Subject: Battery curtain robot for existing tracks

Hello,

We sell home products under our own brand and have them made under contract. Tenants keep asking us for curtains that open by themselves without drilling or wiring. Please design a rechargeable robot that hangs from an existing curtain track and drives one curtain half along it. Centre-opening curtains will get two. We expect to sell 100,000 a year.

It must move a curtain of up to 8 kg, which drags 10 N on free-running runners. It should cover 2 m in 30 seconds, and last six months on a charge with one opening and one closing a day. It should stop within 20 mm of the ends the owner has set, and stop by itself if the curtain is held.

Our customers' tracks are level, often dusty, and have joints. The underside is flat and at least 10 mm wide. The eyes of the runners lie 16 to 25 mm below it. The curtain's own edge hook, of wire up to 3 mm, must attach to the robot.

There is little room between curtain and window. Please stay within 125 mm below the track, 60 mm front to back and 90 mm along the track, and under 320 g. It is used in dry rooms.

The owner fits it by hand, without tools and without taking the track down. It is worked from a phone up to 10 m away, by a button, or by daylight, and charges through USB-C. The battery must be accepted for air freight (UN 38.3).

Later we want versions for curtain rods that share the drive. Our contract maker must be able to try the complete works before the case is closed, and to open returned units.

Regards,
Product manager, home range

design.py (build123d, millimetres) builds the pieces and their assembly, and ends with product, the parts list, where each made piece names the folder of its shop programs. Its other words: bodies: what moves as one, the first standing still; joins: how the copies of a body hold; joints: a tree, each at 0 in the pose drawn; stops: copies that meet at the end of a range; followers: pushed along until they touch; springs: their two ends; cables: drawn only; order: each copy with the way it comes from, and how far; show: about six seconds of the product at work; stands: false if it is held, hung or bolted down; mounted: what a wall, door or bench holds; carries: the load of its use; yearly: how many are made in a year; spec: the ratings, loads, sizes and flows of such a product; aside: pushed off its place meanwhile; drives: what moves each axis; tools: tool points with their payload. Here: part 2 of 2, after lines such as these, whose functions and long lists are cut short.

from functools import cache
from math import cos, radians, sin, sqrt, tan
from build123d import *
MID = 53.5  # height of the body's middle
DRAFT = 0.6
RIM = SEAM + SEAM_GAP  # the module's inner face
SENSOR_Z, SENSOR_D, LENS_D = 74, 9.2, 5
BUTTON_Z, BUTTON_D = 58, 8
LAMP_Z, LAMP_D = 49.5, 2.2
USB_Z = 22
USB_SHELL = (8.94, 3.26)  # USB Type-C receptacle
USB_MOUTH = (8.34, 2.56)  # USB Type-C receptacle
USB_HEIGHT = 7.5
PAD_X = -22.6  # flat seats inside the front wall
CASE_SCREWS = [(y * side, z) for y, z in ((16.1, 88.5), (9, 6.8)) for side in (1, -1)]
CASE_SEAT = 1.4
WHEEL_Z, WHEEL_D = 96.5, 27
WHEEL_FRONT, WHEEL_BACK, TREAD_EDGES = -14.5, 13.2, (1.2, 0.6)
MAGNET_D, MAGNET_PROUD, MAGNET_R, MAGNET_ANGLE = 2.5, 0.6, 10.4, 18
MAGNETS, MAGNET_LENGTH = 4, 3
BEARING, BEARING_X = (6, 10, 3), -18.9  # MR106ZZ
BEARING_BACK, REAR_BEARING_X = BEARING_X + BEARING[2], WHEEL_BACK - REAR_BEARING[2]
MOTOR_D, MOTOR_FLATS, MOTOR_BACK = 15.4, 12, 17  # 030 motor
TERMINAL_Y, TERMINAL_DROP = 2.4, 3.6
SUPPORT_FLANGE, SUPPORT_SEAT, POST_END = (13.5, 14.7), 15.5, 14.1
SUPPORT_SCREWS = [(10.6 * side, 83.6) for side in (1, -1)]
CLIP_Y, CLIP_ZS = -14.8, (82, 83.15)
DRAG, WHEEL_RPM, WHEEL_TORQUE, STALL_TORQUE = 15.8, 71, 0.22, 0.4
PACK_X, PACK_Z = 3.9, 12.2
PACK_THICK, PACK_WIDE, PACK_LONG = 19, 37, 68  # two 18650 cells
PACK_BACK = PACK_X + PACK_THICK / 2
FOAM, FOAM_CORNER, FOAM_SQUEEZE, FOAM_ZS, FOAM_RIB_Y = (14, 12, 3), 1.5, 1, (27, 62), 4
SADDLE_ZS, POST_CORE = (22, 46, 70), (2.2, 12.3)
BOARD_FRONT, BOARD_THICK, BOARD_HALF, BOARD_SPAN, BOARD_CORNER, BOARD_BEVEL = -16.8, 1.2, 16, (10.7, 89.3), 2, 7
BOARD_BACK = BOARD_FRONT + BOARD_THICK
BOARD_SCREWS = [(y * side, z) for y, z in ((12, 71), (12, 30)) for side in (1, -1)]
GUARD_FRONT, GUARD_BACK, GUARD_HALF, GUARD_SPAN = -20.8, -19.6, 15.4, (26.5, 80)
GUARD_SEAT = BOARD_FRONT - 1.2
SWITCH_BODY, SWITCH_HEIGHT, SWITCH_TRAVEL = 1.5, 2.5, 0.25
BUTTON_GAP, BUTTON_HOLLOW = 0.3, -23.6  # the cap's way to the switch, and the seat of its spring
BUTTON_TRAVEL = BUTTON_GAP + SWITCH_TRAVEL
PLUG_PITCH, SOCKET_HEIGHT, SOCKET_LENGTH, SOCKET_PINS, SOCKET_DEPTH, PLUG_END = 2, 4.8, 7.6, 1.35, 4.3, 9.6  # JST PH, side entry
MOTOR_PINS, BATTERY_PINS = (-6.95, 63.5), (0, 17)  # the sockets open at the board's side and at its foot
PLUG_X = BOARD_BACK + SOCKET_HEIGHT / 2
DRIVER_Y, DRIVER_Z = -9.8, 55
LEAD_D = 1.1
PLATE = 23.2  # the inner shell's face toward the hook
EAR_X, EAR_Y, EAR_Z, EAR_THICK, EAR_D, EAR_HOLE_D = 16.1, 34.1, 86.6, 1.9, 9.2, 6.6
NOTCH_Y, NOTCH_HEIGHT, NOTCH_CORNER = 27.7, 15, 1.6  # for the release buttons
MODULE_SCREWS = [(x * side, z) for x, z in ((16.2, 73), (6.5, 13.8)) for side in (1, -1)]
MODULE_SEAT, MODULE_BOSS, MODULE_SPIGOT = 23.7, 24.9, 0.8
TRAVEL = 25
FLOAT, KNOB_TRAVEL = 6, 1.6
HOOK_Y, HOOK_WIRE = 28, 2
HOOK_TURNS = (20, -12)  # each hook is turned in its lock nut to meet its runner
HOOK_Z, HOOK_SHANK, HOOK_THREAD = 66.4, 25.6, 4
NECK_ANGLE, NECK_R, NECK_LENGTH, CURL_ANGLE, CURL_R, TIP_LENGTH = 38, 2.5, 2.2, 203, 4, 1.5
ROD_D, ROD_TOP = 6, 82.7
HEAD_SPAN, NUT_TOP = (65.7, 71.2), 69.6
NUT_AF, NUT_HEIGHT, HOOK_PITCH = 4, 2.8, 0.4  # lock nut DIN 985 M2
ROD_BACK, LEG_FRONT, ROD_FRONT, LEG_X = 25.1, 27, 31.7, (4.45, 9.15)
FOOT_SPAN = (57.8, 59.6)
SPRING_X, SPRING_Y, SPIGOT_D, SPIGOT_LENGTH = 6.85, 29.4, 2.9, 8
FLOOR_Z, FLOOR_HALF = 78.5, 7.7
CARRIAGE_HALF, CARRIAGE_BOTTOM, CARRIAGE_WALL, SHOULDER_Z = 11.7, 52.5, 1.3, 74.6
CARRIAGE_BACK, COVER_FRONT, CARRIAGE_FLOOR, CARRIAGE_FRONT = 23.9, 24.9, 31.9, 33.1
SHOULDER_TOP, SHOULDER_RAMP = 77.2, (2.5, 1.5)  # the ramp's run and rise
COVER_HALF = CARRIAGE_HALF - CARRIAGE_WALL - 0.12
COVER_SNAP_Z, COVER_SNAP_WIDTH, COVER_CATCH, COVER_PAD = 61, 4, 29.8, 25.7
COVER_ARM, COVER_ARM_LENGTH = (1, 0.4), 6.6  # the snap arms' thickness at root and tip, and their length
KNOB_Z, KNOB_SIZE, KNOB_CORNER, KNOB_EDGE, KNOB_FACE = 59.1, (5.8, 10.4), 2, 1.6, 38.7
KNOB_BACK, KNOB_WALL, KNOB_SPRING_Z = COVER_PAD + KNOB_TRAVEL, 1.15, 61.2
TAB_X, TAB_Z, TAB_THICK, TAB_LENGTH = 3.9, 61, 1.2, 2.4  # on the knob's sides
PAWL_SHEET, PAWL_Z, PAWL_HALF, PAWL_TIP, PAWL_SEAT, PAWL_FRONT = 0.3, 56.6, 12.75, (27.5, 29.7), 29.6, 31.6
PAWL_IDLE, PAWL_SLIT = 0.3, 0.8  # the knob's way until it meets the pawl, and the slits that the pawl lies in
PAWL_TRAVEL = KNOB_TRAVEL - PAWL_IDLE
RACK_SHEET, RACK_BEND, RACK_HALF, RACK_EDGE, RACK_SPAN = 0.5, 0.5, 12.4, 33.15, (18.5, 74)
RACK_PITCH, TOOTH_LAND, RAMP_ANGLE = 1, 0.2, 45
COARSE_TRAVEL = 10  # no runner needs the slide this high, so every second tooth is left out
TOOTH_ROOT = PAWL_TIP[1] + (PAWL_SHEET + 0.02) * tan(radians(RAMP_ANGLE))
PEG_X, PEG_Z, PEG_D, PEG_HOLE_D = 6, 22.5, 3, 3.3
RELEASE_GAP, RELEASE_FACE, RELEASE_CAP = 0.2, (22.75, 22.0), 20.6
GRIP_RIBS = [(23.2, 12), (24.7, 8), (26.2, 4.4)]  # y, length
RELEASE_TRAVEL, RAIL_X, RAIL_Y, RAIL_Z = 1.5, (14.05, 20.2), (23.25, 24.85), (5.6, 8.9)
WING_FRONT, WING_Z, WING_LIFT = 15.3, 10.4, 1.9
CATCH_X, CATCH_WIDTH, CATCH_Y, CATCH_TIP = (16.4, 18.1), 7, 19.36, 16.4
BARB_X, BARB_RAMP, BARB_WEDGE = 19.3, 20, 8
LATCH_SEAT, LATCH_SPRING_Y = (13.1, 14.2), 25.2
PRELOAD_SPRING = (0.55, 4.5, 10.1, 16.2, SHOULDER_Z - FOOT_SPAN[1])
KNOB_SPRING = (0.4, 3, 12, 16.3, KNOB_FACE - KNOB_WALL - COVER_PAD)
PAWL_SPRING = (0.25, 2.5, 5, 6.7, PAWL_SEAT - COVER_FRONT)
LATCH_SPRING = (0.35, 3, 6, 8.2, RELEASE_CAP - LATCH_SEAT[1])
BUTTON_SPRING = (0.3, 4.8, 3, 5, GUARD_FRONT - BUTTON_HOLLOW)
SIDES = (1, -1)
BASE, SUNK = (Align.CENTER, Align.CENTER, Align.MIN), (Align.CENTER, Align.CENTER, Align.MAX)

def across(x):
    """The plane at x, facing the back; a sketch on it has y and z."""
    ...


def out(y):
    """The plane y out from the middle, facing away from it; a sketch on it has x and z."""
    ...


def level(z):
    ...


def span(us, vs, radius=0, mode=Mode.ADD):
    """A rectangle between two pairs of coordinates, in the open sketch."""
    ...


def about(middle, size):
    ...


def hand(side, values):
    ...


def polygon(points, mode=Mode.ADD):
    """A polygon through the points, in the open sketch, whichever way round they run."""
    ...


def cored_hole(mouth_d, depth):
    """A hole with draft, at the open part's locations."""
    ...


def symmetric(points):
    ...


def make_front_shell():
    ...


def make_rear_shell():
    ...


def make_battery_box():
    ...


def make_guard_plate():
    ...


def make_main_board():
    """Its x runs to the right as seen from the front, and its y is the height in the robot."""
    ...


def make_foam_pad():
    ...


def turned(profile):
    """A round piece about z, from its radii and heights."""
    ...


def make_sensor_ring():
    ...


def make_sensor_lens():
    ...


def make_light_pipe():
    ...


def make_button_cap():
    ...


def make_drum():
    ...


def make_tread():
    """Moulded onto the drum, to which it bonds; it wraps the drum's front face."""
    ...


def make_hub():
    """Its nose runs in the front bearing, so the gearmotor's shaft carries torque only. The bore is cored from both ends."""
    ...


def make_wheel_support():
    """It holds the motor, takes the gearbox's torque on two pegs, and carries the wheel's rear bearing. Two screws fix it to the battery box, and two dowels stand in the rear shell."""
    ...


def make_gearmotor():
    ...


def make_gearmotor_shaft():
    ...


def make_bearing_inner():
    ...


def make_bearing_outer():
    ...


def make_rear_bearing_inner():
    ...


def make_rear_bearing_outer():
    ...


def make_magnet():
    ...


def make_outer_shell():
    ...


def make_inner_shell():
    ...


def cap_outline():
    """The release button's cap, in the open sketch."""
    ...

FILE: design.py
def make_release_button():
    """The one at the back, with z = 0 at its middle."""
    near, far, half = RIM + RELEASE_GAP, NOTCH_Y - RELEASE_GAP, NOTCH_HEIGHT / 2 - RELEASE_GAP
    with BuildPart() as button:
        # cap, curved like the shell
        with BuildSketch(across(RELEASE_CAP)):
            cap_outline()
        extrude(amount=3)
        with BuildSketch():
            with BuildLine():
                face = SagittaArc((RELEASE_FACE[0], -near + 0.1), (RELEASE_FACE[1], -far - 0.1), 0.08)
                Polyline(face @ 1, (26, -far - 0.1), (26, -near + 0.1), face @ 0)
            make_face()
        extrude(amount=half + 1, both=True, mode=Mode.SUBTRACT)
        chamfer(button.faces().sort_by(Axis.X)[-1].edges(), 0.2)
        for y, length in GRIP_RIBS:
            crest = RELEASE_FACE[0] + (RELEASE_FACE[1] - RELEASE_FACE[0]) * (y - near) / (far - near) + 0.5
            with BuildSketch(across(crest - 0.7)):
                with Locations((-y, 0)):
                    SlotOverall(length + 0.2, 1.1, rotation=90)
            extrude(amount=0.7, taper=20)
        # rails, with wings that end its way out
        lean = (RAIL_X[1] - RAIL_X[0]) * tan(radians(DRAFT))
        for way in SIDES:
            for x, thin, narrow in ((RAIL_X[1], 0, lean), (RAIL_X[0], lean, 0)):
                with BuildSketch(across(x)):
                    span((-RAIL_Y[0] - thin, thin - RAIL_Y[1]), hand(way, (RAIL_Z[0] + thin, RAIL_Z[1] - narrow)))
            loft(ruled=True)
            with BuildSketch(across(RAIL_X[1])):
                span(hand(-1, RAIL_Y), hand(way, (RAIL_Z[0], half)))
            extrude(amount=RELEASE_CAP - RAIL_X[1])
            with BuildSketch(across(RAIL_X[0])):
                span((-RAIL_Y[0] - lean, lean - RAIL_Y[1]), hand(way, (half, WING_Z)))
            extrude(amount=WING_FRONT - RAIL_X[0])
        # catch: a long ramp clicks it in, and a self-locking wedge draws the module up to the side wall
        for x, thin in ((RELEASE_CAP, 0), (CATCH_X[0], 0.05)):
            with BuildSketch(across(x)):
                span((thin - near - 1.4, thin - near), about(0, CATCH_WIDTH + 0.1 - 2 * thin))
        loft(ruled=True)
        with BuildSketch():
            crest = CATCH_Y - (BARB_X - CATCH_X[1]) * tan(radians(BARB_WEDGE))
            nose = BARB_X - (crest - 0.2 - CATCH_TIP) * tan(radians(BARB_RAMP))
            polygon([(CATCH_X[0], -near - 0.5), (CATCH_X[0], -CATCH_TIP), (nose, -CATCH_TIP), (BARB_X, 0.2 - crest), (BARB_X, -crest),
                     (CATCH_X[1], -CATCH_Y), (CATCH_X[1], -near - 0.5)])
        extrude(amount=CATCH_WIDTH / 2 - 0.05, both=True)
        # post for the spring
        with BuildSketch(across(RELEASE_CAP)):
            with Locations((-LATCH_SPRING_Y, 0)):
                Circle(1.05)
        extrude(amount=-4.4, taper=2)
    return button.part


def knob_outline(grow=0.0):
    with Locations((0, KNOB_Z)):
        RectangleRounded(KNOB_SIZE[0] + 2 * grow, KNOB_SIZE[1] + 2 * grow, KNOB_CORNER + grow)


def carriage_room():
    """What the core hollows out of the carriage from behind."""
    wall, inner, tube = CARRIAGE_WALL, CARRIAGE_HALF - CARRIAGE_WALL, KNOB_SIZE[0] / 2 + CARRIAGE_WALL
    with BuildPart() as room:
        with BuildSketch(out(COVER_FRONT)):
            polygon(symmetric([(tube, HEAD_SPAN[0]), (tube, CARRIAGE_BOTTOM + wall), (inner, CARRIAGE_BOTTOM + wall), (inner, SHOULDER_Z), (tube, SHOULDER_Z), (tube, FLOOR_Z - wall)]))
        extrude(amount=CARRIAGE_FLOOR - COVER_FRONT, taper=DRAFT)
        with BuildSketch(out(COVER_FRONT)):
            span((-inner, inner), (CARRIAGE_BOTTOM - 1, FLOOR_Z + 1))
        extrude(amount=-2)
        # ramps under the shoulders, which squeeze the preload springs as the rod goes in
        with BuildSketch(across(0)):
            run, rise = SHOULDER_RAMP
            polygon([(-COVER_FRONT, SHOULDER_Z + rise), (-COVER_FRONT - run, SHOULDER_Z - 0.05), (-COVER_FRONT, SHOULDER_Z - 0.05)])
        extrude(amount=inner - 0.05, both=True)
        # slits that the pawl drops into, through the side walls and through the knob's guide
        for half, end in ((CARRIAGE_HALF + 1, PAWL_TIP[1] + PAWL_IDLE), (tube + 1, CARRIAGE_FLOOR)):
            with BuildSketch(out(CARRIAGE_BACK)):
                floor = PAWL_Z - PAWL_SHEET / 2 - 0.08
                span((-half, half), (floor, floor + PAWL_SLIT + 0.1))
            extrude(amount=end - CARRIAGE_BACK, taper=DRAFT)
        # grooves for the knob's tabs
        with BuildSketch(out(COVER_FRONT)):
            span(about(0, 2 * tube + 1), about(TAB_Z, TAB_LENGTH + 0.8))
        extrude(amount=KNOB_BACK + TAB_THICK - COVER_FRONT, taper=DRAFT)
        # the rod's way through the top
        with BuildSketch(level(FLOOR_Z - wall - 0.3)):
            r = ROD_D / 2 + 0.15
            with Locations((0, -HOOK_Y)):
                Circle(r)
            polygon(symmetric([(r, -HOOK_Y), (r + 0.05, -COVER_FRONT + 0.5)]))
        extrude(amount=wall + 1)
    return room.part


def carriage_openings():
    """What the cavity's steel cuts into the carriage from the front."""
    with BuildPart() as openings:
        with BuildSketch(out(CARRIAGE_FRONT)):
            for side in SIDES:
                span(hand(side, (CARRIAGE_HALF - CARRIAGE_WALL - 1.4, CARRIAGE_HALF + 1)), about(COVER_SNAP_Z, COVER_SNAP_WIDTH + 0.6))
        extrude(amount=COVER_CATCH - CARRIAGE_FRONT, taper=1)
        # the shoulders are cored out ahead of their ramps
        with BuildSketch(out(CARRIAGE_FRONT)):
            for side in SIDES:
                span(hand(side, (KNOB_SIZE[0] / 2 + 2 * CARRIAGE_WALL, CARRIAGE_HALF + 1)), (SHOULDER_Z + CARRIAGE_WALL, SHOULDER_TOP + 0.2))
        extrude(amount=COVER_FRONT + SHOULDER_RAMP[0] - CARRIAGE_FRONT, taper=DRAFT)
    return openings.part


def knob_guide():
    with BuildPart() as guide:
        with BuildSketch(out(COVER_FRONT)):
            knob_outline(0.2)
        extrude(amount=CARRIAGE_FRONT - COVER_FRONT, taper=DRAFT)
    return guide.part


def make_carriage():
    with BuildPart() as carriage:
        with BuildSketch(out(CARRIAGE_BACK)):
            polygon(symmetric([(CARRIAGE_HALF, CARRIAGE_BOTTOM), (CARRIAGE_HALF, SHOULDER_TOP - 0.5), (CARRIAGE_HALF - 0.5, SHOULDER_TOP), (FLOOR_HALF, SHOULDER_TOP), (FLOOR_HALF, FLOOR_Z)]))
        extrude(amount=CARRIAGE_FRONT - CARRIAGE_BACK, taper=DRAFT)
        add(carriage_room(), mode=Mode.SUBTRACT)
        add(carriage_openings(), mode=Mode.SUBTRACT)
        add(knob_guide(), mode=Mode.SUBTRACT)
    return carriage.part


def make_spring_cover():
    half, catch = COVER_HALF, COVER_CATCH + 0.15
    with BuildPart() as cover:
        with BuildSketch(out(CARRIAGE_BACK)):
            shoulder = SHOULDER_TOP - 0.5
            polygon(symmetric([(half, CARRIAGE_BOTTOM), (half, shoulder), (FLOOR_HALF, shoulder), (FLOOR_HALF, FLOOR_Z)]))
        extrude(amount=COVER_FRONT - CARRIAGE_BACK)
        # a pilot in the knob's guide, which stops the knob, with a post for its spring and a cup for the pawl's
        with BuildSketch(out(COVER_FRONT)):
            knob_outline(0.1)
        extrude(amount=COVER_PAD - COVER_FRONT)
        chamfer(cover.edges().group_by(Axis.Y)[0], 0.3)
        with BuildSketch(out(COVER_PAD)):
            with Locations((0, KNOB_SPRING_Z)):
                Circle(1)
        extrude(amount=3, taper=4)
        with Locations(out(COVER_PAD) * Pos(0, PAWL_Z)):
            Cone(PAWL_SPRING[1] / 2 + 0.05, PAWL_SPRING[1] / 2 + 0.45, COVER_PAD - COVER_FRONT, align=SUNK, mode=Mode.SUBTRACT)
        # snap arms, tapered so that they clear the pull rod as they bend
        for side in SIDES:
            for reach, thick in zip((0, COVER_ARM_LENGTH), COVER_ARM):
                with BuildSketch(out(COVER_FRONT + reach)):
                    lean = reach * tan(radians(DRAFT))
                    span(hand(side, (half - lean - thick, half - lean)), about(COVER_SNAP_Z, COVER_SNAP_WIDTH - 2 * lean))
            loft(ruled=True)
            with BuildSketch(level(COVER_SNAP_Z)):
                polygon([(side * x, -y) for x, y in ((half - 0.3, catch), (half + 0.5, catch), (half + 0.5, catch + 0.3), (half - 0.15, catch + 1.5), (half - 0.3, catch + 1.5))])
            extrude(amount=COVER_SNAP_WIDTH / 2 - 0.1, both=True)
    return cover.part


def yoke_gap():
    with BuildPart() as gap:
        with BuildSketch(level(FOOT_SPAN[0])):
            span(about(0, 2 * LEG_X[0] + 0.1), (-ROD_FRONT - 1, -ROD_BACK + 1))
        extrude(amount=HEAD_SPAN[0] - FOOT_SPAN[0], taper=DRAFT)
    return gap.part


def nut_slot():
    """The hook's M2 lock nut slides in here. The walls keep it from turning, the roof takes its load, and the hook pins it in."""
    with BuildPart() as slot:
        with BuildSketch(out(ROD_FRONT + 0.5)):
            span(about(0, NUT_AF + 0.3), (NUT_TOP - NUT_HEIGHT - 0.25, NUT_TOP + 0.04))
        extrude(amount=ROD_BACK - ROD_FRONT - 1, taper=DRAFT)
    return slot.part


def make_pull_rod():
    with BuildPart() as rod:
        # a yoke that straddles the knob's guide
        with BuildSketch(level(FOOT_SPAN[0])):
            span(about(0, 2 * LEG_X[1]), (-LEG_FRONT, -ROD_BACK))
        extrude(amount=SHOULDER_Z - FLOAT - 0.2 - FOOT_SPAN[0], taper=DRAFT)
        add(yoke_gap(), mode=Mode.SUBTRACT)
        # feet, with long spigots that hold the springs upright
        with BuildSketch(level(FOOT_SPAN[0])):
            for side in SIDES:
                span(hand(side, (LEG_X[0] + 0.05, LEG_X[1])), (-ROD_FRONT, -LEG_FRONT + 0.5))
        extrude(amount=FOOT_SPAN[1] - FOOT_SPAN[0], taper=DRAFT)
        with BuildSketch(level(FOOT_SPAN[1])):
            with Locations(*[(side * SPRING_X, -SPRING_Y) for side in SIDES]):
                Circle(SPIGOT_D / 2)
        extrude(amount=SPIGOT_LENGTH, taper=1)
        # head and boss
        with BuildSketch(level(HEAD_SPAN[0])):
            span((-3.9, 3.9), (-ROD_FRONT, -ROD_BACK + 0.15), 0.8)
        extrude(amount=HEAD_SPAN[1] - HEAD_SPAN[0], taper=DRAFT)
        with BuildSketch(level(HEAD_SPAN[1])):
            with Locations((0, -HOOK_Y)):
                Circle(ROD_D / 2 - 0.02)
        extrude(amount=ROD_TOP - HEAD_SPAN[1], taper=DRAFT)
        fillet(rod.edges().sort_by(Axis.Z)[-1], 0.7)
        add(nut_slot(), mode=Mode.SUBTRACT)
        # the hook's hole, above and below the nut
        with Locations((0, -HOOK_Y, ROD_TOP)):
            cored_hole(HOOK_WIRE + 0.4, ROD_TOP - NUT_TOP + 0.5)
        with Locations((0, -HOOK_Y, NUT_TOP - 1)):
            Cylinder(HOOK_WIRE / 2 + 0.2, NUT_TOP - HEAD_SPAN[0], align=SUNK, mode=Mode.SUBTRACT)
    return rod.part


def make_hook():
    """From its threaded end, at the origin, up along z; it opens toward +x."""
    with BuildPart() as hook:
        with BuildLine(Plane.XZ):
            shank = Line((0, 0), (0, HOOK_SHANK))
            neck = JernArc(shank @ 1, shank % 1, NECK_R, NECK_ANGLE)
            throat = PolarLine(neck @ 1, NECK_LENGTH, direction=neck % 1)
            curl = JernArc(throat @ 1, throat % 1, CURL_R, -CURL_ANGLE)
            PolarLine(curl @ 1, TIP_LENGTH, direction=curl % 1)
        with BuildSketch():
            Circle(HOOK_WIRE / 2)
        sweep()
    return hook.part


def make_knob():
    """Pushed down, it takes the carriage along while the pawl clicks over the teeth; pressed in, it lifts the pawl out of them."""
    width, height = KNOB_SIZE
    with BuildPart() as knob:
        with BuildSketch(out(KNOB_BACK)):
            knob_outline(0.04)
        extrude(amount=KNOB_FACE - KNOB_BACK, taper=DRAFT)
        fillet(knob.edges().group_by(Axis.Y)[0], KNOB_EDGE)
        # tabs that end its way out
        with BuildSketch(out(KNOB_BACK)):
            span((-TAB_X, TAB_X), about(TAB_Z, TAB_LENGTH))
        extrude(amount=TAB_THICK)
        # a room for each spring, and the slit that the pawl crosses
        with BuildSketch(out(KNOB_BACK)):
            span(about(0, width - 2 * KNOB_WALL), about(KNOB_SPRING_Z, width - 2 * KNOB_WALL + 0.2), 0.9)
            span(about(0, width - 2 * KNOB_WALL), (KNOB_Z - height / 2 + KNOB_WALL, KNOB_SPRING_Z - 2.85), 0.9)
        extrude(amount=KNOB_FACE - KNOB_WALL - KNOB_BACK, taper=DRAFT, mode=Mode.SUBTRACT)
        add(knob_slit(), mode=Mode.SUBTRACT)
    return knob.part


def knob_slit():
    with BuildPart() as slit:
        with BuildSketch(out(KNOB_BACK)):
            span(about(0, KNOB_SIZE[0] + 2), about(PAWL_Z, PAWL_SLIT + 0.1))
        extrude(amount=PAWL_FRONT + PAWL_IDLE - KNOB_BACK, taper=DRAFT)
    return slit.part


def pawl_outline():
    """As x, y and the corner's radius: a tang in the spring, a tip in each row of teeth, and shoulders that centre it between the carriage's walls."""
    tang, notch, shoulder = 0.7, PAWL_SPRING[1] / 2 + 0.4, CARRIAGE_HALF - CARRIAGE_WALL - 0.2
    corners = [(tang, COVER_FRONT + PAWL_TRAVEL + 0.05), (tang, PAWL_SEAT), (notch, PAWL_SEAT), (notch, PAWL_TIP[0]),
               (PAWL_HALF, PAWL_TIP[0]), (PAWL_HALF, PAWL_TIP[1]), (shoulder, PAWL_TIP[1]), (shoulder, PAWL_FRONT)]
    return [(x, -y, PAWL_SHEET / 2) for x, y in symmetric(corners)]


def make_pawl():
    with BuildPart() as pawl:
        with BuildSketch(level(PAWL_Z - PAWL_SHEET / 2)) as outline:
            polygon([(x, y) for x, y, _ in pawl_outline()])
            fillet(outline.vertices(), PAWL_SHEET / 2)
        extrude(amount=PAWL_SHEET)
    return pawl.part


def rack_window():
    """What is cut from each of the rack's flanges, as y, z and the corner's radius. The pawl catches under each tooth; it enters from the top, down a longer ramp."""
    slope = tan(radians(RAMP_ANGLE))
    floor, tip = PAWL_TIP[0] - PAWL_TRAVEL - 0.3, TOOTH_ROOT - (RACK_PITCH - TOOTH_LAND) * slope
    top, end = PAWL_Z + PAWL_SHEET / 2 + 0.02, PAWL_Z - PAWL_SHEET / 2 - TRAVEL - 0.02
    teeth = [top - k * RACK_PITCH for k in range(TRAVEL // RACK_PITCH + 1) if k % 2 == 0 or k * RACK_PITCH > COARSE_TRAVEL]
    mouth, ledge = top + 1.5 * RACK_PITCH, top + TOOTH_LAND
    corners = [(floor, end, 0.25), (floor, RACK_SPAN[1] + 1, 0.25), (RACK_EDGE + 1, RACK_SPAN[1] + 1, 0.25), (RACK_EDGE + 1, mouth, 0.25),
               (tip + (mouth - top - TOOTH_LAND) * slope, mouth, 0.5)]
    for z in teeth:
        corners += [(tip, ledge, 0.1), (tip, z, 0.1), (TOOTH_ROOT, z, 0.1)]
        ledge = z - RACK_PITCH + TOOTH_LAND  # where the ramp below this tooth ends
    return corners + [(TOOTH_ROOT - (teeth[-1] - end) * slope, end, 0.15)]


def make_rack():  # only its web shows, through the slot
    with BuildPart() as rack:
        with BuildSketch(level(RACK_SPAN[0])):
            span(about(0, 2 * RACK_HALF), (-RACK_EDGE - 2, -PLATE), RACK_BEND + RACK_SHEET)
            span(about(0, 2 * (RACK_HALF - RACK_SHEET)), (-RACK_EDGE - 4, -PLATE - RACK_SHEET), RACK_BEND, mode=Mode.SUBTRACT)
            span(about(0, 4 * RACK_HALF), (-RACK_EDGE - 4, -RACK_EDGE), mode=Mode.SUBTRACT)
        extrude(amount=RACK_SPAN[1] - RACK_SPAN[0])
        with BuildSketch(across(0)) as window:
            polygon([(-y, z) for y, z, _ in rack_window()])
            for y, z, radius in rack_window():
                fillet(window.vertices().sort_by_distance((-y, z, 0))[0], radius)
        extrude(amount=RACK_HALF + 1, both=True, mode=Mode.SUBTRACT)
        with BuildSketch(out(PLATE)):
            with Locations(*[(side * PEG_X, PEG_Z) for side in SIDES]):
                Circle(PEG_HOLE_D / 2)
        extrude(amount=RACK_SHEET, mode=Mode.SUBTRACT)
    return rack.part


def coil(wire, outer, _coils, _free, fitted):
    with BuildPart() as spring:
        Cylinder(outer / 2, fitted, align=BASE)
        Cylinder(outer / 2 - wire, fitted, align=BASE, mode=Mode.SUBTRACT)
    return spring.part


def make_preload_spring():
    return coil(*PRELOAD_SPRING)


def make_knob_spring():
    return coil(*KNOB_SPRING)


def make_pawl_spring():
    return coil(*PAWL_SPRING)


def make_latch_spring():
    return coil(*LATCH_SPRING)


def make_button_spring():
    return coil(*BUTTON_SPRING)


# ================================================================ bought parts
def screw(length):
    """Pan-head thread-forming screw, 2 mm, with a cross recess."""
    with BuildPart() as piece:
        add(turned([(0, -length), (0.2, -length), (1, 1.6 - length), (1, 0), (1.9, 0), (1.9, 0.96), (1.3, 1.66), (0, 1.66)]))
        with BuildSketch(level(1.66)):
            Rectangle(2, 0.5)
            Rectangle(0.5, 2)
        extrude(amount=-0.9, taper=8, mode=Mode.SUBTRACT)
    return piece.part


def make_case_screw():
    return screw(16)


def make_board_screw():
    return screw(10)


def make_module_screw():
    return screw(8)


def make_support_screw():
    return screw(8)


def make_hook_nut():
    """DIN 985 M2, with a nylon ring."""
    with BuildPart() as nut:
        with BuildSketch():
            RegularPolygon(NUT_AF / 2, 6, major_radius=False)
        extrude(amount=1.8)
        with Locations((0, 0, 1.8)):
            Cone(1.9, 1.6, NUT_HEIGHT - 1.8, align=BASE)
        Hole(HOOK_WIRE / 2)
    return nut.part


def make_battery():
    with BuildPart() as pack:
        with BuildSketch():
            SlotOverall(PACK_WIDE, PACK_THICK, rotation=90)
        extrude(amount=PACK_LONG)
        fillet(pack.edges().group_by(Axis.Z)[0] + pack.edges().group_by(Axis.Z)[-1], 1)
    return pack.part


def make_usb_socket():
    with BuildPart() as socket:
        with BuildSketch():
            SlotOverall(*USB_SHELL)
        extrude(amount=USB_HEIGHT)
        with BuildSketch(level(USB_HEIGHT)):
            SlotOverall(*USB_MOUTH)
        extrude(amount=-6.2, mode=Mode.SUBTRACT)
        with BuildSketch():
            Rectangle(6.69, 0.7)  # tongue of the USB Type-C receptacle
        extrude(amount=USB_HEIGHT - 0.9)
    return socket.part


def make_switch():
    with BuildPart() as switch:
        Box(5.1, 5.1, SWITCH_BODY, align=BASE)
        with Locations((0, 0, SWITCH_BODY)):
            Hole(1.03, 0.6 + SWITCH_TRAVEL)
    return switch.part


def make_switch_plunger():
    return turned([(0, SWITCH_BODY - 0.6), (1, SWITCH_BODY - 0.6), (1, SWITCH_HEIGHT), (0, SWITCH_HEIGHT)])


def make_light_sensor():
    with BuildPart() as sensor:
        Box(2, 2, 0.7, align=BASE)
    return sensor.part


def make_motor_driver():
    """HTSSOP-16, with its two rows of leads."""
    with BuildPart() as chip:
        Box(5, 4.4, 1.1, align=BASE)
        with GridLocations(0.65, 0, 8, 1):
            Box(0.25, 6.4, 0.2, align=BASE)
    return chip.part


def header(ways):
    """JST PH socket, side entry, with a keyway. It opens toward z, and y points away from the board."""
    with BuildPart() as socket:
        Box(PLUG_PITCH * ways + 1.9, SOCKET_HEIGHT, SOCKET_LENGTH, align=BASE)
        with BuildSketch(level(SOCKET_LENGTH)):
            Rectangle(PLUG_PITCH * ways + 0.9, 3.5)
            span((-0.6, 0.6), (0, 3))
        extrude(amount=-SOCKET_DEPTH, mode=Mode.SUBTRACT)
    return socket.part


def plug(ways):
    """JST PH plug, with its key; z = 0 is its socket's closed end."""
    with BuildPart() as housing:
        with BuildSketch(level(PLUG_END)):
            Rectangle(PLUG_PITCH * ways + 0.86, 3.56)
            span((-0.55, 0.55), (0, 2.25))
        extrude(amount=SOCKET_LENGTH - SOCKET_DEPTH - PLUG_END)
        with BuildSketch(level(PLUG_END)):
            Rectangle(PLUG_PITCH * ways + 1.8, 4.5)
        extrude(amount=-1)
    return housing.part


def make_battery_socket():
    return header(3)


def make_battery_plug():
    return plug(3)


def make_motor_socket():
    return header(2)


def make_motor_plug():
    return plug(2)


# ================================================================ places
MODULES = {"near": Location(), "far": Rot(0, 0, 180)}
EDGES = (Pos(0, 0, MID), Pos(0, 0, MID) * Rot(0, 180, 0))  # of a module, for its release buttons
AXLE = Pos(0, 0, WHEEL_Z)
WHEEL = AXLE * Rot(-MAGNET_ANGLE, 0, 0)
MOTOR_SOCKET = Location(Plane((PLUG_X, MOTOR_PINS[0] + SOCKET_PINS, MOTOR_PINS[1]), x_dir=(0, 0, -1), z_dir=(0, -1, 0)))
BATTERY_SOCKET = Location(Plane((PLUG_X, BATTERY_PINS[0], BATTERY_PINS[1] + SOCKET_PINS), x_dir=(0, 1, 0), z_dir=(0, 0, -1)))


def forward(x, y, z):
    """A place whose z points to the front."""
    return Location(Plane((x, y, z), x_dir=(0, -1, 0), z_dir=(-1, 0, 0)))


def backward(x, y, z):
    """A place whose z points to the back."""
    return Location(Plane((x, y, z), x_dir=(0, 1, 0), z_dir=(1, 0, 0)))


if __name__ == "__main__":
    modules = list(MODULES.values())
    foam_pad, case_screw, board_screw, module_screw = make_foam_pad(), make_case_screw(), make_board_screw(), make_module_screw()
    outer_shell, inner_shell, rack, release_button = make_outer_shell(), make_inner_shell(), make_rack(), make_release_button()
    carriage, spring_cover, pull_rod, hook, hook_nut = make_carriage(), make_spring_cover(), make_pull_rod(), make_hook(), make_hook_nut()
    knob, pawl, magnet, support_screw = make_knob(), make_pawl(), make_magnet(), make_support_screw()
    preload_spring, knob_spring, pawl_spring, latch_spring = make_preload_spring(), make_knob_spring(), make_pawl_spring(), make_latch_spring()
    assembly = Compound(children=[
        Location() * make_front_shell(),  # Front shell-1
        Location() * make_rear_shell(),  # Rear shell-1
        *[backward(CASE_SEAT, y, z) * case_screw for y, z in CASE_SCREWS],  # Case screw
        forward(PAD_X, 0, SENSOR_Z) * make_sensor_ring(),  # Sensor ring-1
        forward(PAD_X, 0, SENSOR_Z) * make_sensor_lens(),  # Sensor lens-1
        forward(PAD_X, 0, BUTTON_Z) * make_button_cap(),  # Button cap-1
        backward(BUTTON_HOLLOW, 0, BUTTON_Z) * make_button_spring(),  # Button spring-1
        forward(PAD_X, 0, LAMP_Z) * make_light_pipe(),  # Light pipe-1
        Location() * make_battery_box(),  # Battery box-1
        Location() * make_guard_plate(),  # Guard plate-1
        forward(BOARD_BACK, 0, 0) * make_main_board(),  # Main board-1
        *[forward(GUARD_SEAT, y, z) * board_screw for y, z in BOARD_SCREWS],  # Board screw
        forward(BOARD_FRONT, 0, USB_Z) * make_usb_socket(),  # USB socket-1
        forward(BOARD_FRONT, 0, BUTTON_Z) * make_switch(),  # Switch-1
        forward(BOARD_FRONT, 0, BUTTON_Z) * make_switch_plunger(),  # Switch plunger-1
        forward(BOARD_FRONT, 0, SENSOR_Z) * make_light_sensor(),  # Light sensor-1
        forward(BOARD_FRONT, DRIVER_Y, DRIVER_Z) * make_motor_driver(),  # Motor driver-1
        BATTERY_SOCKET * make_battery_socket(),  # Battery socket-1
        BATTERY_SOCKET * make_battery_plug(),  # Battery plug-1
        MOTOR_SOCKET * make_motor_socket(),  # Motor socket-1
        MOTOR_SOCKET * make_motor_plug(),  # Motor plug-1
        Pos(PACK_X, 0, PACK_Z) * make_battery(),  # Battery-1
        *[backward(PACK_BACK, 0, z) * foam_pad for z in FOAM_ZS],  # Foam pad
        AXLE * make_gearmotor(),  # Gearmotor-1
        WHEEL * make_gearmotor_shaft(),  # Gearmotor shaft-1
        AXLE * make_wheel_support(),  # Wheel support-1
        *[backward(SUPPORT_SEAT, y, z) * support_screw for y, z in SUPPORT_SCREWS],  # Support screw
        WHEEL * make_hub(),  # Hub-1
        WHEEL * make_drum(),  # Drum-1
        WHEEL * make_tread(),  # Tread-1
        *[WHEEL * Rot(k * 360 / MAGNETS, 0, 0) * backward(WHEEL_FRONT - MAGNET_PROUD, 0, MAGNET_R) * magnet for k in range(MAGNETS)],  # Magnet
        backward(BEARING_X, 0, WHEEL_Z) * make_bearing_inner(),  # Bearing inner-1
        backward(BEARING_X, 0, WHEEL_Z) * make_bearing_outer(),  # Bearing outer-1
        backward(REAR_BEARING_X, 0, WHEEL_Z) * make_rear_bearing_inner(),  # Rear bearing inner-1
        backward(REAR_BEARING_X, 0, WHEEL_Z) * make_rear_bearing_outer(),  # Rear bearing outer-1
        *[m * outer_shell for m in modules],  # Outer shell
        *[m * inner_shell for m in modules],  # Inner shell
        *[m * rack for m in modules],  # Rack
        *[m * Pos(x, -MODULE_SEAT, z) * Rot(-90, 0, 0) * module_screw for m in modules for x, z in MODULE_SCREWS],  # Module screw
        *[m * edge * release_button for m in modules for edge in EDGES],  # Release button
        *[m * edge * backward(LATCH_SEAT[1], -LATCH_SPRING_Y, 0) * latch_spring for m in modules for edge in EDGES],  # Latch spring
        *[m * carriage for m in modules],  # Carriage
        *[m * spring_cover for m in modules],  # Spring cover
        *[m * knob for m in modules],  # Knob
        *[m * pawl for m in modules],  # Pawl
        *[m * Pos(0, -COVER_FRONT, PAWL_Z) * Rot(90, 0, 0) * pawl_spring for m in modules],  # Pawl spring
        *[m * Pos(0, -COVER_PAD, KNOB_SPRING_Z) * Rot(90, 0, 0) * knob_spring for m in modules],  # Knob spring
        *[m * pull_rod for m in modules],  # Pull rod
        *[m * Pos(side * SPRING_X, -SPRING_Y, FOOT_SPAN[1]) * preload_spring for m in modules for side in SIDES],  # Preload spring
        *[m * Pos(0, -HOOK_Y, HOOK_Z) * Rot(0, 0, -turn) * hook for m, turn in zip(modules, HOOK_TURNS)],  # Hook
        *[m * Pos(0, -HOOK_Y, NUT_TOP) * Rot(180, 0, 90) * hook_nut for m in modules],  # Hook nut
    ])


# ================================================================ the product
def made(folder, material, finish="white plastic", **more):
    return {"folder": folder, "material": material, "finish": finish, **more}


def bought(name, finish, material, grams):
    return {"bought": name, "finish": finish, "material": material, "grams": grams}


def copies(name, count, first=1):
    return [f"{name}-{k}" for k in range(first, first + count)]

def side_module(n, side, s):
    """What the product says of one module: n numbers its copies, and s is 1 for the near one and -1 for the far one."""
    def point(x, y, z):
        return [s * x, -s * y, z]

    outward, inward = point(0, 1, 0), point(0, -1, 0)
    module, slide, press, click, rod = (f"{side} {name}" for name in ("module", "carriage", "knob", "pawl", "hook"))
    # each release button: its body and joint, the number of its copy, the edge that it is on, and the shell that it catches in
    edges = [(f"{side} {'rear' if way * s > 0 else 'front'} release", 2 * n - 1 + k, way, "Rear shell-1" if way * s > 0 else "Front shell-1") for k, way in enumerate(SIDES)]
    preload, screws = copies("Preload spring", 2, 2 * n - 1), copies("Module screw", 4, 4 * n - 3)
    return {
        "bodies": {
            module: [f"Outer shell-{n}", f"Inner shell-{n}", f"Rack-{n}", *screws, *copies("Latch spring", 2, 2 * n - 1)],
            slide: [f"Carriage-{n}", f"Spring cover-{n}", f"Knob spring-{n}", f"Pawl spring-{n}", *preload],
            press: [f"Knob-{n}"],
            click: [f"Pawl-{n}"],
            rod: [f"Pull rod-{n}", f"Hook-{n}", f"Hook nut-{n}"],
            **{name: [f"Release button-{k}"] for name, k, _, _ in edges},
        },
        "joins": [[f"Spring cover-{n}", f"Carriage-{n}", "snap"]],
        "joints": [
            {"name": module, "type": "slide", "on": "body", "moves": module, "at": point(0, RIM, MID), "axis": outward, "range": [0, 20], "comes_out": True,
             "after": {name: RELEASE_TRAVEL for name, *_ in edges}, "holds_by": [f"Release button-{edges[0][1]}", edges[0][3]]},
            {"name": slide, "type": "slide", "on": module, "moves": slide, "at": point(0, HOOK_Y, KNOB_Z), "axis": [0, 0, -1], "range": [0, TRAVEL],
             "after": {press: KNOB_TRAVEL, click: PAWL_TRAVEL}, "holds_by": [f"Pawl-{n}", f"Rack-{n}"]},
            {"name": press, "type": "slide", "on": slide, "moves": press, "at": point(0, CARRIAGE_FLOOR, KNOB_Z), "axis": inward, "range": [0, KNOB_TRAVEL]},
            {"name": click, "type": "slide", "on": slide, "moves": click, "at": point(0, PAWL_SEAT, PAWL_Z), "axis": inward, "range": [0, PAWL_TRAVEL]},
            {"name": rod, "type": "slide", "on": slide, "moves": rod, "at": point(0, HOOK_Y, FLOOR_Z), "axis": [0, 0, 1], "range": [0, FLOAT]},
            *[{"name": name, "type": "slide", "on": module, "moves": name, "at": point(way * RELEASE_CAP, LATCH_SPRING_Y, MID), "axis": point(-way, 0, 0), "range": [0, RELEASE_TRAVEL]}
              for name, _, way, _ in edges],
        ],
        "stops": [
            {"joint": module, "at": 0, "between": [f"Inner shell-{n}", "Front shell-1"]},
            {"joint": slide, "at": 0, "between": [f"Carriage-{n}", f"Outer shell-{n}"]},
            {"joint": slide, "at": TRAVEL, "between": [f"Pawl-{n}", f"Rack-{n}"]},
            {"joint": press, "at": 0, "between": [f"Knob-{n}", f"Carriage-{n}"]},
            {"joint": press, "at": KNOB_TRAVEL, "between": [f"Knob-{n}", f"Spring cover-{n}"]},
            {"joint": click, "at": 0, "between": [f"Pawl-{n}", f"Rack-{n}"]},
            {"joint": click, "at": PAWL_TRAVEL, "between": [f"Pawl-{n}", f"Spring cover-{n}"]},
            *[{"joint": rod, "at": end, "between": [f"Pull rod-{n}", f"Carriage-{n}"]} for end in (0, FLOAT)],
            *[{"joint": name, "at": end, "between": [f"Release button-{k}", f"Inner shell-{n}"]} for name, k, _, _ in edges for end in (0, RELEASE_TRAVEL)],
        ],
        "followers": [{"joint": click, "between": [f"Pawl-{n}", f"Knob-{n}", f"Rack-{n}"], "toward": -1}],
        "springs": [
            {"copy": f"Knob spring-{n}", "from": [slide, point(0, COVER_PAD, KNOB_SPRING_Z)], "to": [press, point(0, KNOB_FACE - KNOB_WALL, KNOB_SPRING_Z)]},
            {"copy": f"Pawl spring-{n}", "from": [slide, point(0, COVER_FRONT, PAWL_Z)], "to": [click, point(0, PAWL_SEAT, PAWL_Z)]},
            *[{"copy": copy, "from": [rod, point(way * SPRING_X, SPRING_Y, FOOT_SPAN[1])], "to": [slide, point(way * SPRING_X, SPRING_Y, SHOULDER_Z)]} for copy, way in zip(preload, SIDES)],
            *[{"copy": f"Latch spring-{k}", "from": [module, point(way * LATCH_SEAT[1], LATCH_SPRING_Y, MID)], "to": [name, point(way * RELEASE_CAP, LATCH_SPRING_Y, MID)]} for name, k, way, _ in edges],
        ],
        "pressed": {f"Release button-{k}": point(-way * RELEASE_TRAVEL, 0, 0) for _, k, way, _ in edges},
        # The shoulders' ramps squeeze the preload springs by 1.2, the cover those of knob and pawl along their axes, and each release button its own against the seat.
        "order":
            {"group": module, "steps": [
                {"group": f"{side} slide", "steps": [
                    {"group": rod, "steps": [
                        {"put": [f"Pull rod-{n}"]},
                        {"put": [f"Hook nut-{n}"], "from": outward, "travel": 8},
                        {"put": [f"Hook-{n}"], "from": [0, 0, 1], "travel": 20},
                        {"put": preload, "from": [0, 0, 1], "travel": 28}]},
                    {"put": [f"Carriage-{n}"]},
                    {"put": [f"Knob-{n}"], "from": inward, "travel": 17},
                    {"put": [f"Pawl-{n}"], "from": inward, "travel": 10},
                    {"put": [f"Knob spring-{n}", f"Pawl spring-{n}"], "from": inward, "travel": 16},
                    {"put": [f"@{rod}"], "from": inward, "travel": 12},
                    {"put": [f"Spring cover-{n}"], "from": inward, "travel": 10},
                    # the rack's long ramps press the pawl in
                    {"put": [f"Rack-{n}"], "from": [0, 0, -1], "travel": 24, "aside": {f"Pawl-{n}": point(0, -PAWL_TRAVEL, 0)}}]},
                *[{"group": name, "steps": [{"put": [f"Release button-{k}"]}, {"put": [f"Latch spring-{k}"], "from": point(-way, 0, 0), "travel": 9}]} for name, k, way, _ in edges],
                {"put": [f"Inner shell-{n}"]},
                *[{"put": [f"@{name}"], "path": [point(0, WING_LIFT, 0), point(way * 12, 0, 0)]} for name, _, way, _ in edges],
                {"put": [f"@{side} slide"], "from": outward, "travel": 10},
                {"put": [f"Outer shell-{n}"], "from": outward, "travel": 20},
                {"put": screws, "from": inward, "travel": 10}]},
    }


NEAR, FAR = side_module(1, "near", 1), side_module(2, "far", -1)
TO_FRONT, TO_BACK = [-1, 0, 0], [1, 0, 0]
GEARMOTOR = "DC gear motor 20 mm, 3.7 V 4.3 W, 150:1 metal spur gears for 0.25 N m and 0.5 at peak, thermal cut-out, 4 mm shaft with two flats"
FRONT_BALLS, REAR_BALLS = "ball bearing MR106ZZ 6 x 10 x 3", "ball bearing 6703ZZ 17 x 23 x 4, clearance C3"
SWITCH = "tactile push switch 5.1 x 5.1 x 2.5, 2.6 N"
DOWN, UP = [0, 0, -1], [0, 0, 1]


def motor_lead(k):
    """From its tag round the support's screw to the clip, over the battery, down its side and into the plug. The second lead runs inside the first."""
    side, (_, plug_z), step = SIDES[k], MOTOR_PINS, k * (LEAD_D + 0.1)
    pin_z, clip_z = plug_z - side * PLUG_PITCH / 2, CLIP_ZS[k]
    return [
        ([MOTOR_BACK + 1.3, side * TERMINAL_Y, WHEEL_Z - TERMINAL_DROP], DOWN),
        ([MOTOR_BACK + 1.5, -2.6 - step, 84], [0, -0.2, -1]),
        ([19.2 + step / 2, -9, 77.6 + step], [0, -1, 0]),
        *[([x, CLIP_Y, clip_z], TO_FRONT) for x in (SUPPORT_FLANGE[1], SUPPORT_FLANGE[0])],
        ([1.5, -17.6, clip_z], TO_FRONT),
        ([-3.2 - step, -17.6, 77], DOWN),
        ([-3.2 - step, -17.8, SADDLE_ZS[2] - 1], DOWN),
        ([-9.6, -18.4, pin_z], TO_FRONT),
        ([PLUG_X, MOTOR_PINS[0] + SOCKET_PINS - PLUG_END, pin_z], [0, 1, 0])]


def battery_lead(k):
    """From the pack's foot round the box's end wall into the plug. The loop lies in the shells' bottom, and is slack enough to lift the pack out."""
    y = BATTERY_PINS[0] + k * PLUG_PITCH
    return [
        ([PACK_BACK - 2.4, y, PACK_Z], DOWN),
        ([5, y, 3.2], TO_FRONT),
        ([-7, y, 3.4], TO_FRONT),
        ([PLUG_X, y, BATTERY_PINS[1] + SOCKET_PINS - PLUG_END], UP)]


product = {
    "name": "Curtain robot",
    "yearly": 100000,
    "pieces": {
        "Front shell": made("front_shell", "PC-ABS"),
        "Rear shell": made("rear_shell", "PC-ABS"),
        "Sensor ring": made("sensor_ring", "PC", "black plastic"),
        "Sensor lens": made("sensor_lens", "PC", "dark grey clear"),
        "Button cap": made("button_cap", "PC-ABS"),
        "Light pipe": made("light_pipe", "PC", "grey clear"),
        "Battery box": made("battery_box", "ABS", "black plastic"),
        "Guard plate": made("guard_plate", "ABS", "black plastic"),
        "Main board": made("main_board", "FR4", "green plastic"),
        "Foam pad": made("foam_pad", "foam", "black foam"),
        "Wheel support": made("wheel_support", "PA6-GF30"),
        "Hub": made("hub", "zinc", "zinc"),
        "Drum": made("drum", "ABS"),
        "Tread": made("tread", "TPE"),
        "Outer shell": made("outer_shell", "PC-ABS"),
        "Inner shell": made("inner_shell", "PC-ABS"),
        "Rack": made("rack", "steel DC01", "blackened steel"),
        "Release button": made("release_button", "acetal (POM)"),  # its ramp and rails slide dry on the PC-ABS shells
        "Carriage": made("carriage", "acetal (POM)"),
        "Spring cover": made("spring_cover", "acetal (POM)"),
        "Knob": made("knob", "PC-ABS"),
        "Pull rod": made("pull_rod", "PA6-GF30"),
        "Pawl": made("pawl", "stainless spring steel 301", "stainless steel"),
        "Hook": made("hook", "stainless spring steel 301", "stainless steel", threads=[{"male": True, "d": HOOK_WIRE, "pitch": HOOK_PITCH, "from": [0, 0, 0], "to": [0, 0, HOOK_THREAD]}]),
        "Preload spring": made("preload_spring", "spring steel", "steel"),
        "Knob spring": made("knob_spring", "spring steel", "steel"),
        "Pawl spring": made("pawl_spring", "spring steel", "steel"),
        "Latch spring": made("latch_spring", "spring steel", "steel"),
        "Button spring": made("button_spring", "spring steel", "steel"),
        "Case screw": {"bought": "TAPPING 2x16"},
        "Board screw": {"bought": "TAPPING 2x10"},
        "Module screw": {"bought": "TAPPING 2x8"},
        "Support screw": {"bought": "TAPPING 2x8"},
        "Hook nut": bought("nylon-insert lock nut DIN 985 M2, 2.8 high", "zinc steel", "steel", 0.2)
        | {"threads": [{"male": False, "d": HOOK_WIRE, "pitch": HOOK_PITCH, "from": [0, 0, 0], "to": [0, 0, NUT_HEIGHT]}]},
        "Magnet": {"bought": "MAGNET 2.5x3"},
        "Gearmotor": bought(GEARMOTOR, "steel", "steel", 27),
        "Gearmotor shaft": bought(GEARMOTOR, "steel", "steel", 1),
        "Bearing inner": bought(FRONT_BALLS, "steel", "steel", 0.3),
        "Bearing outer": bought(FRONT_BALLS, "steel", "steel", 0.6),
        "Rear bearing inner": bought(REAR_BALLS, "steel", "steel", 1.6),
        "Rear bearing outer": bought(REAR_BALLS, "steel", "steel", 2.6),
        "Battery": bought("lithium-ion battery pack 3.7 V 4000 mAh, two 18650 in parallel, with protection board and NTC thermistor", "blue plastic", "steel", 95),
        "USB socket": bought("USB-C socket GT-USB-7051A, upright, 5 V 3 A", "blackened steel", "stainless steel 304", 0.7),
        "Switch": bought(SWITCH, "steel", "PA6", 0.1),
        "Switch plunger": bought(SWITCH, "brass", "brass", 0.03),
        "Light sensor": bought("ambient light sensor LTR-303ALS-01, 3 V, to 64,000 lux", "dark grey plastic", "FR4", 0.01),
        "Motor driver": bought("H-bridge motor driver DRV8833PWPR, 2.7 to 10.8 V, 3 A in parallel", "black plastic", "bakelite", 0.06),
        "Battery socket": bought("JST PH socket S3B-PH-K, 2 A", "#e8e0c8 plastic", "PA6", 0.2),
        "Battery plug": bought("JST PH plug PHR-3, 2 A", "#e8e0c8 plastic", "PA6", 0.15),
        "Motor socket": bought("JST PH socket S2B-PH-K, 2 A", "#e8e0c8 plastic", "PA6", 0.15),
        "Motor plug": bought("JST PH plug PHR-2, 2 A", "#e8e0c8 plastic", "PA6", 0.1),
    },
    "bodies": {
        "body": ["Front shell-1"],
        "wheel": ["Gearmotor shaft-1", "Hub-1", "Drum-1", "Tread-1", *copies("Magnet", MAGNETS), "Bearing inner-1", "Rear bearing outer-1"],
        "button": ["Button cap-1"],
        "switch": ["Switch plunger-1"],
        **NEAR["bodies"], **FAR["bodies"],
    },
    "joins": [
        ["Rear shell-1", "Front shell-1", "snap"],
        # each bearing is pressed in by its standing ring, before the wheel comes; its turning ring is a slip fit, in which epoxy takes up the moulded seat's scatter
        ["Bearing outer-1", "Front shell-1", "press"],
        ["Bearing inner-1", "Hub-1", "glue"],
        ["Rear bearing inner-1", "Wheel support-1", "press"],
        ["Rear bearing outer-1", "Drum-1", "glue"],
        ["Gearmotor-1", "Wheel support-1", "press"],
        ["Gearmotor shaft-1", "Hub-1", "glue"],  # the flats drive, and epoxy takes up their play
        ["Drum-1", "Hub-1", "overmould"],
        ["Tread-1", "Drum-1", "overmould"],
        *[[magnet, "Drum-1", "glue"] for magnet in copies("Magnet", MAGNETS)],
        # the plugs hold by their own friction locks
        ["Battery plug-1", "Battery socket-1", "press"],
        ["Motor plug-1", "Motor socket-1", "press"],
        *[[pad, "Battery-1", "glue"] for pad in copies("Foam pad", 2)],
        *[[f"{part}-1", "Main board-1", "solder"] for part in ("USB socket", "Switch", "Light sensor", "Motor driver", "Battery socket", "Motor socket")],
        *NEAR["joins"], *FAR["joins"],
    ],
    "joints": [
        {"name": "wheel", "type": "hinge", "on": "body", "moves": "wheel", "at": [0, 0, WHEEL_Z], "axis": [1, 0, 0]},
        {"name": "button", "type": "slide", "on": "body", "moves": "button", "at": [PAD_X, 0, BUTTON_Z], "axis": TO_BACK, "range": [0, BUTTON_TRAVEL]},
        {"name": "switch", "type": "slide", "on": "body", "moves": "switch", "at": [BOARD_FRONT - SWITCH_BODY, 0, BUTTON_Z], "axis": TO_BACK, "range": [0, SWITCH_TRAVEL]},
        *NEAR["joints"], *FAR["joints"],
    ],
    "stops": [
        {"joint": "button", "at": 0, "between": ["Button cap-1", "Front shell-1"]},
        {"joint": "switch", "at": SWITCH_TRAVEL, "between": ["Switch plunger-1", "Switch-1"]},
        {"joint": "button", "at": BUTTON_TRAVEL, "between": ["Button cap-1", "Switch plunger-1"]},
        *NEAR["stops"], *FAR["stops"],
    ],
    "followers": [{"joint": "switch", "between": ["Switch plunger-1", "Button cap-1"], "toward": -1}, *NEAR["followers"], *FAR["followers"]],
    "springs": [{"copy": "Button spring-1", "from": ["body", [GUARD_FRONT, 0, BUTTON_Z]], "to": ["button", [BUTTON_HOLLOW, 0, BUTTON_Z]]}, *NEAR["springs"], *FAR["springs"]],
    "drives": [{"joint": "wheel", "by": ["Gearmotor-1", "Gearmotor shaft-1"], "rated": WHEEL_TORQUE, "peak": STALL_TORQUE, "speed": 6 * WHEEL_RPM, "brake": False}],
    "tools": [{"on": "Tread-1", "at": [0, WHEEL_D / 2, WHEEL_Z], "payload_kg": round(DRAG / 9.81, 1)}],
    # Rails: VBUS 5 V 1 A, from the USB-C socket J1 to the charger U1. VBAT 3.7 V 2 A, from the pack by three leads (plus, minus, thermistor) to BT1 and the fuse F1.
    # +3V0 30 mA, from VBAT by the regulator U2, for the Bluetooth controller U3 and the sensors.
    # Motor: two leads from J3, on the driver U5 (3 A, with dead time, overcurrent and heat shutdown), which chops at 2 A on the shunt R7. It needs no brake, as the track is level.
    # A run ends at its count, at a timeout, or at 1.25 A (17.9 N), which is before a clean tread slips. The motor's own cut-out ends a stall that the controller misses.
    # The button also holds the driver asleep by a wire, and the pinhole's switch is on the controller's reset pin.
    # On the board, without cables: Hall switches U4 and U6 (in quadrature on four magnets: direction, and a count every 5.3 mm), light sensor and lamp.
    "cables": [
        *[{"d": LEAD_D, "finish": f"{colour} plastic", "through": [["body", *stop] for stop in motor_lead(k)]} for k, colour in enumerate(("red", "black"))],
        *[{"d": LEAD_D, "finish": f"{colour} plastic", "through": [["body", *stop] for stop in battery_lead(k)]} for k, colour in enumerate(("red", "black", "yellow"), -1)],
    ],
    "order": [
        {"group": "centre body", "steps": [
            {"group": "drive unit", "steps": [
                {"group": "motor unit", "steps": [
                    {"put": ["Wheel support-1"]},
                    {"put": ["Rear bearing inner-1", "Rear bearing outer-1"], "from": TO_FRONT, "travel": 20},
                    {"put": ["Gearmotor-1", "Gearmotor shaft-1"], "from": TO_FRONT, "travel": 26}]},
                {"put": ["Hub-1"]},
                {"put": ["Drum-1"], "from": TO_FRONT, "travel": 35},  # it has no way in, but is moulded round the hub
                {"put": ["Tread-1"], "from": TO_FRONT, "travel": 35},
                {"put": copies("Magnet", MAGNETS), "from": TO_FRONT, "travel": 6},
                {"put": ["@motor unit"], "from": TO_BACK, "travel": 35}]},
            # the whole works are built, plugged and tried in the open, and go into the front shell as one
            {"group": "chassis", "steps": [
                {"put": ["Main board-1"]},
                {"put": ["USB socket-1", "Light sensor-1", "Motor driver-1"], "from": TO_FRONT, "travel": 10},
                {"put": ["Switch-1", "Switch plunger-1"], "from": TO_FRONT, "travel": 10},
                {"put": ["Battery socket-1", "Motor socket-1"], "from": TO_BACK, "travel": 10},
                {"put": ["Battery box-1"], "from": TO_BACK, "travel": 15},
                {"put": ["Guard plate-1"], "from": TO_FRONT, "travel": 10},
                {"put": copies("Board screw", 4), "from": TO_FRONT, "travel": 14},
                {"put": ["@drive unit"], "from": TO_BACK, "travel": 36},
                {"put": copies("Support screw", 2), "from": TO_BACK, "travel": 12},
                {"put": ["Motor plug-1"], "from": [0, -1, 0], "travel": 12},
                {"put": ["Battery-1"], "from": TO_BACK, "travel": 28},
                {"put": ["Battery plug-1"], "from": DOWN, "travel": 12},
                {"put": copies("Foam pad", 2), "from": TO_BACK, "travel": 10}]},
            {"put": ["Front shell-1"]},
            {"put": ["Bearing inner-1", "Bearing outer-1"], "from": TO_BACK, "travel": 32},
            {"put": ["Sensor ring-1", "Button cap-1", "Light pipe-1"], "from": TO_BACK, "travel": 35},
            {"put": ["Sensor lens-1", "Button spring-1"], "from": TO_BACK, "travel": 35},
            {"put": ["@chassis"], "from": TO_BACK, "travel": 36},
            {"put": ["Rear shell-1"], "from": TO_BACK, "travel": 22},
            {"put": copies("Case screw", 4), "from": TO_BACK, "travel": 40}]},
        NEAR["order"],
        FAR["order"],
        # the body is pushed onto each module, whose catches give way
        {"group": "body on one module", "steps": [
            {"put": ["@near module"]},
            {"put": ["@centre body"], "from": [0, 1, 0], "travel": 20, "aside": NEAR["pressed"]}]},
        {"put": ["@far module"]},
        {"put": ["@body on one module"], "from": [0, -1, 0], "travel": 20, "aside": FAR["pressed"]},
    ],
    "show": [
        {"move": {"near carriage": 20, "far carriage": 20}, "seconds": 1.5},
        {"move": {"near hook": 4, "far hook": 4}, "seconds": 0.4},
        {"move": {"button": BUTTON_TRAVEL}, "seconds": 0.2},
        {"move": {"button": 0}, "seconds": 0.2},
        {"move": {"wheel": 2 * 6 * WHEEL_RPM}, "seconds": 2, "steady": True},
        {"move": {"wheel": 0}, "seconds": 2, "steady": True},
    ],
    "stands": False,
    "mounted": ["Hook-1", "Hook-2"],
    "carries": [{"on": ["Tread-1"], "newtons": 39}],
    "spec": {"size": [50, 77.4, 110], "grams": 280, "volts": 3.7, "watts": 4.3, "ip": 20, "loads": [
        {"joint": "wheel", "newton_metres": STALL_TORQUE},
        {"on": "Outer shell-1", "newtons": 10, "way": [0, -1, 0], "at": [EAR_X, -EAR_Y - EAR_HOLE_D / 2, EAR_Z + EAR_THICK / 2]}]},
}
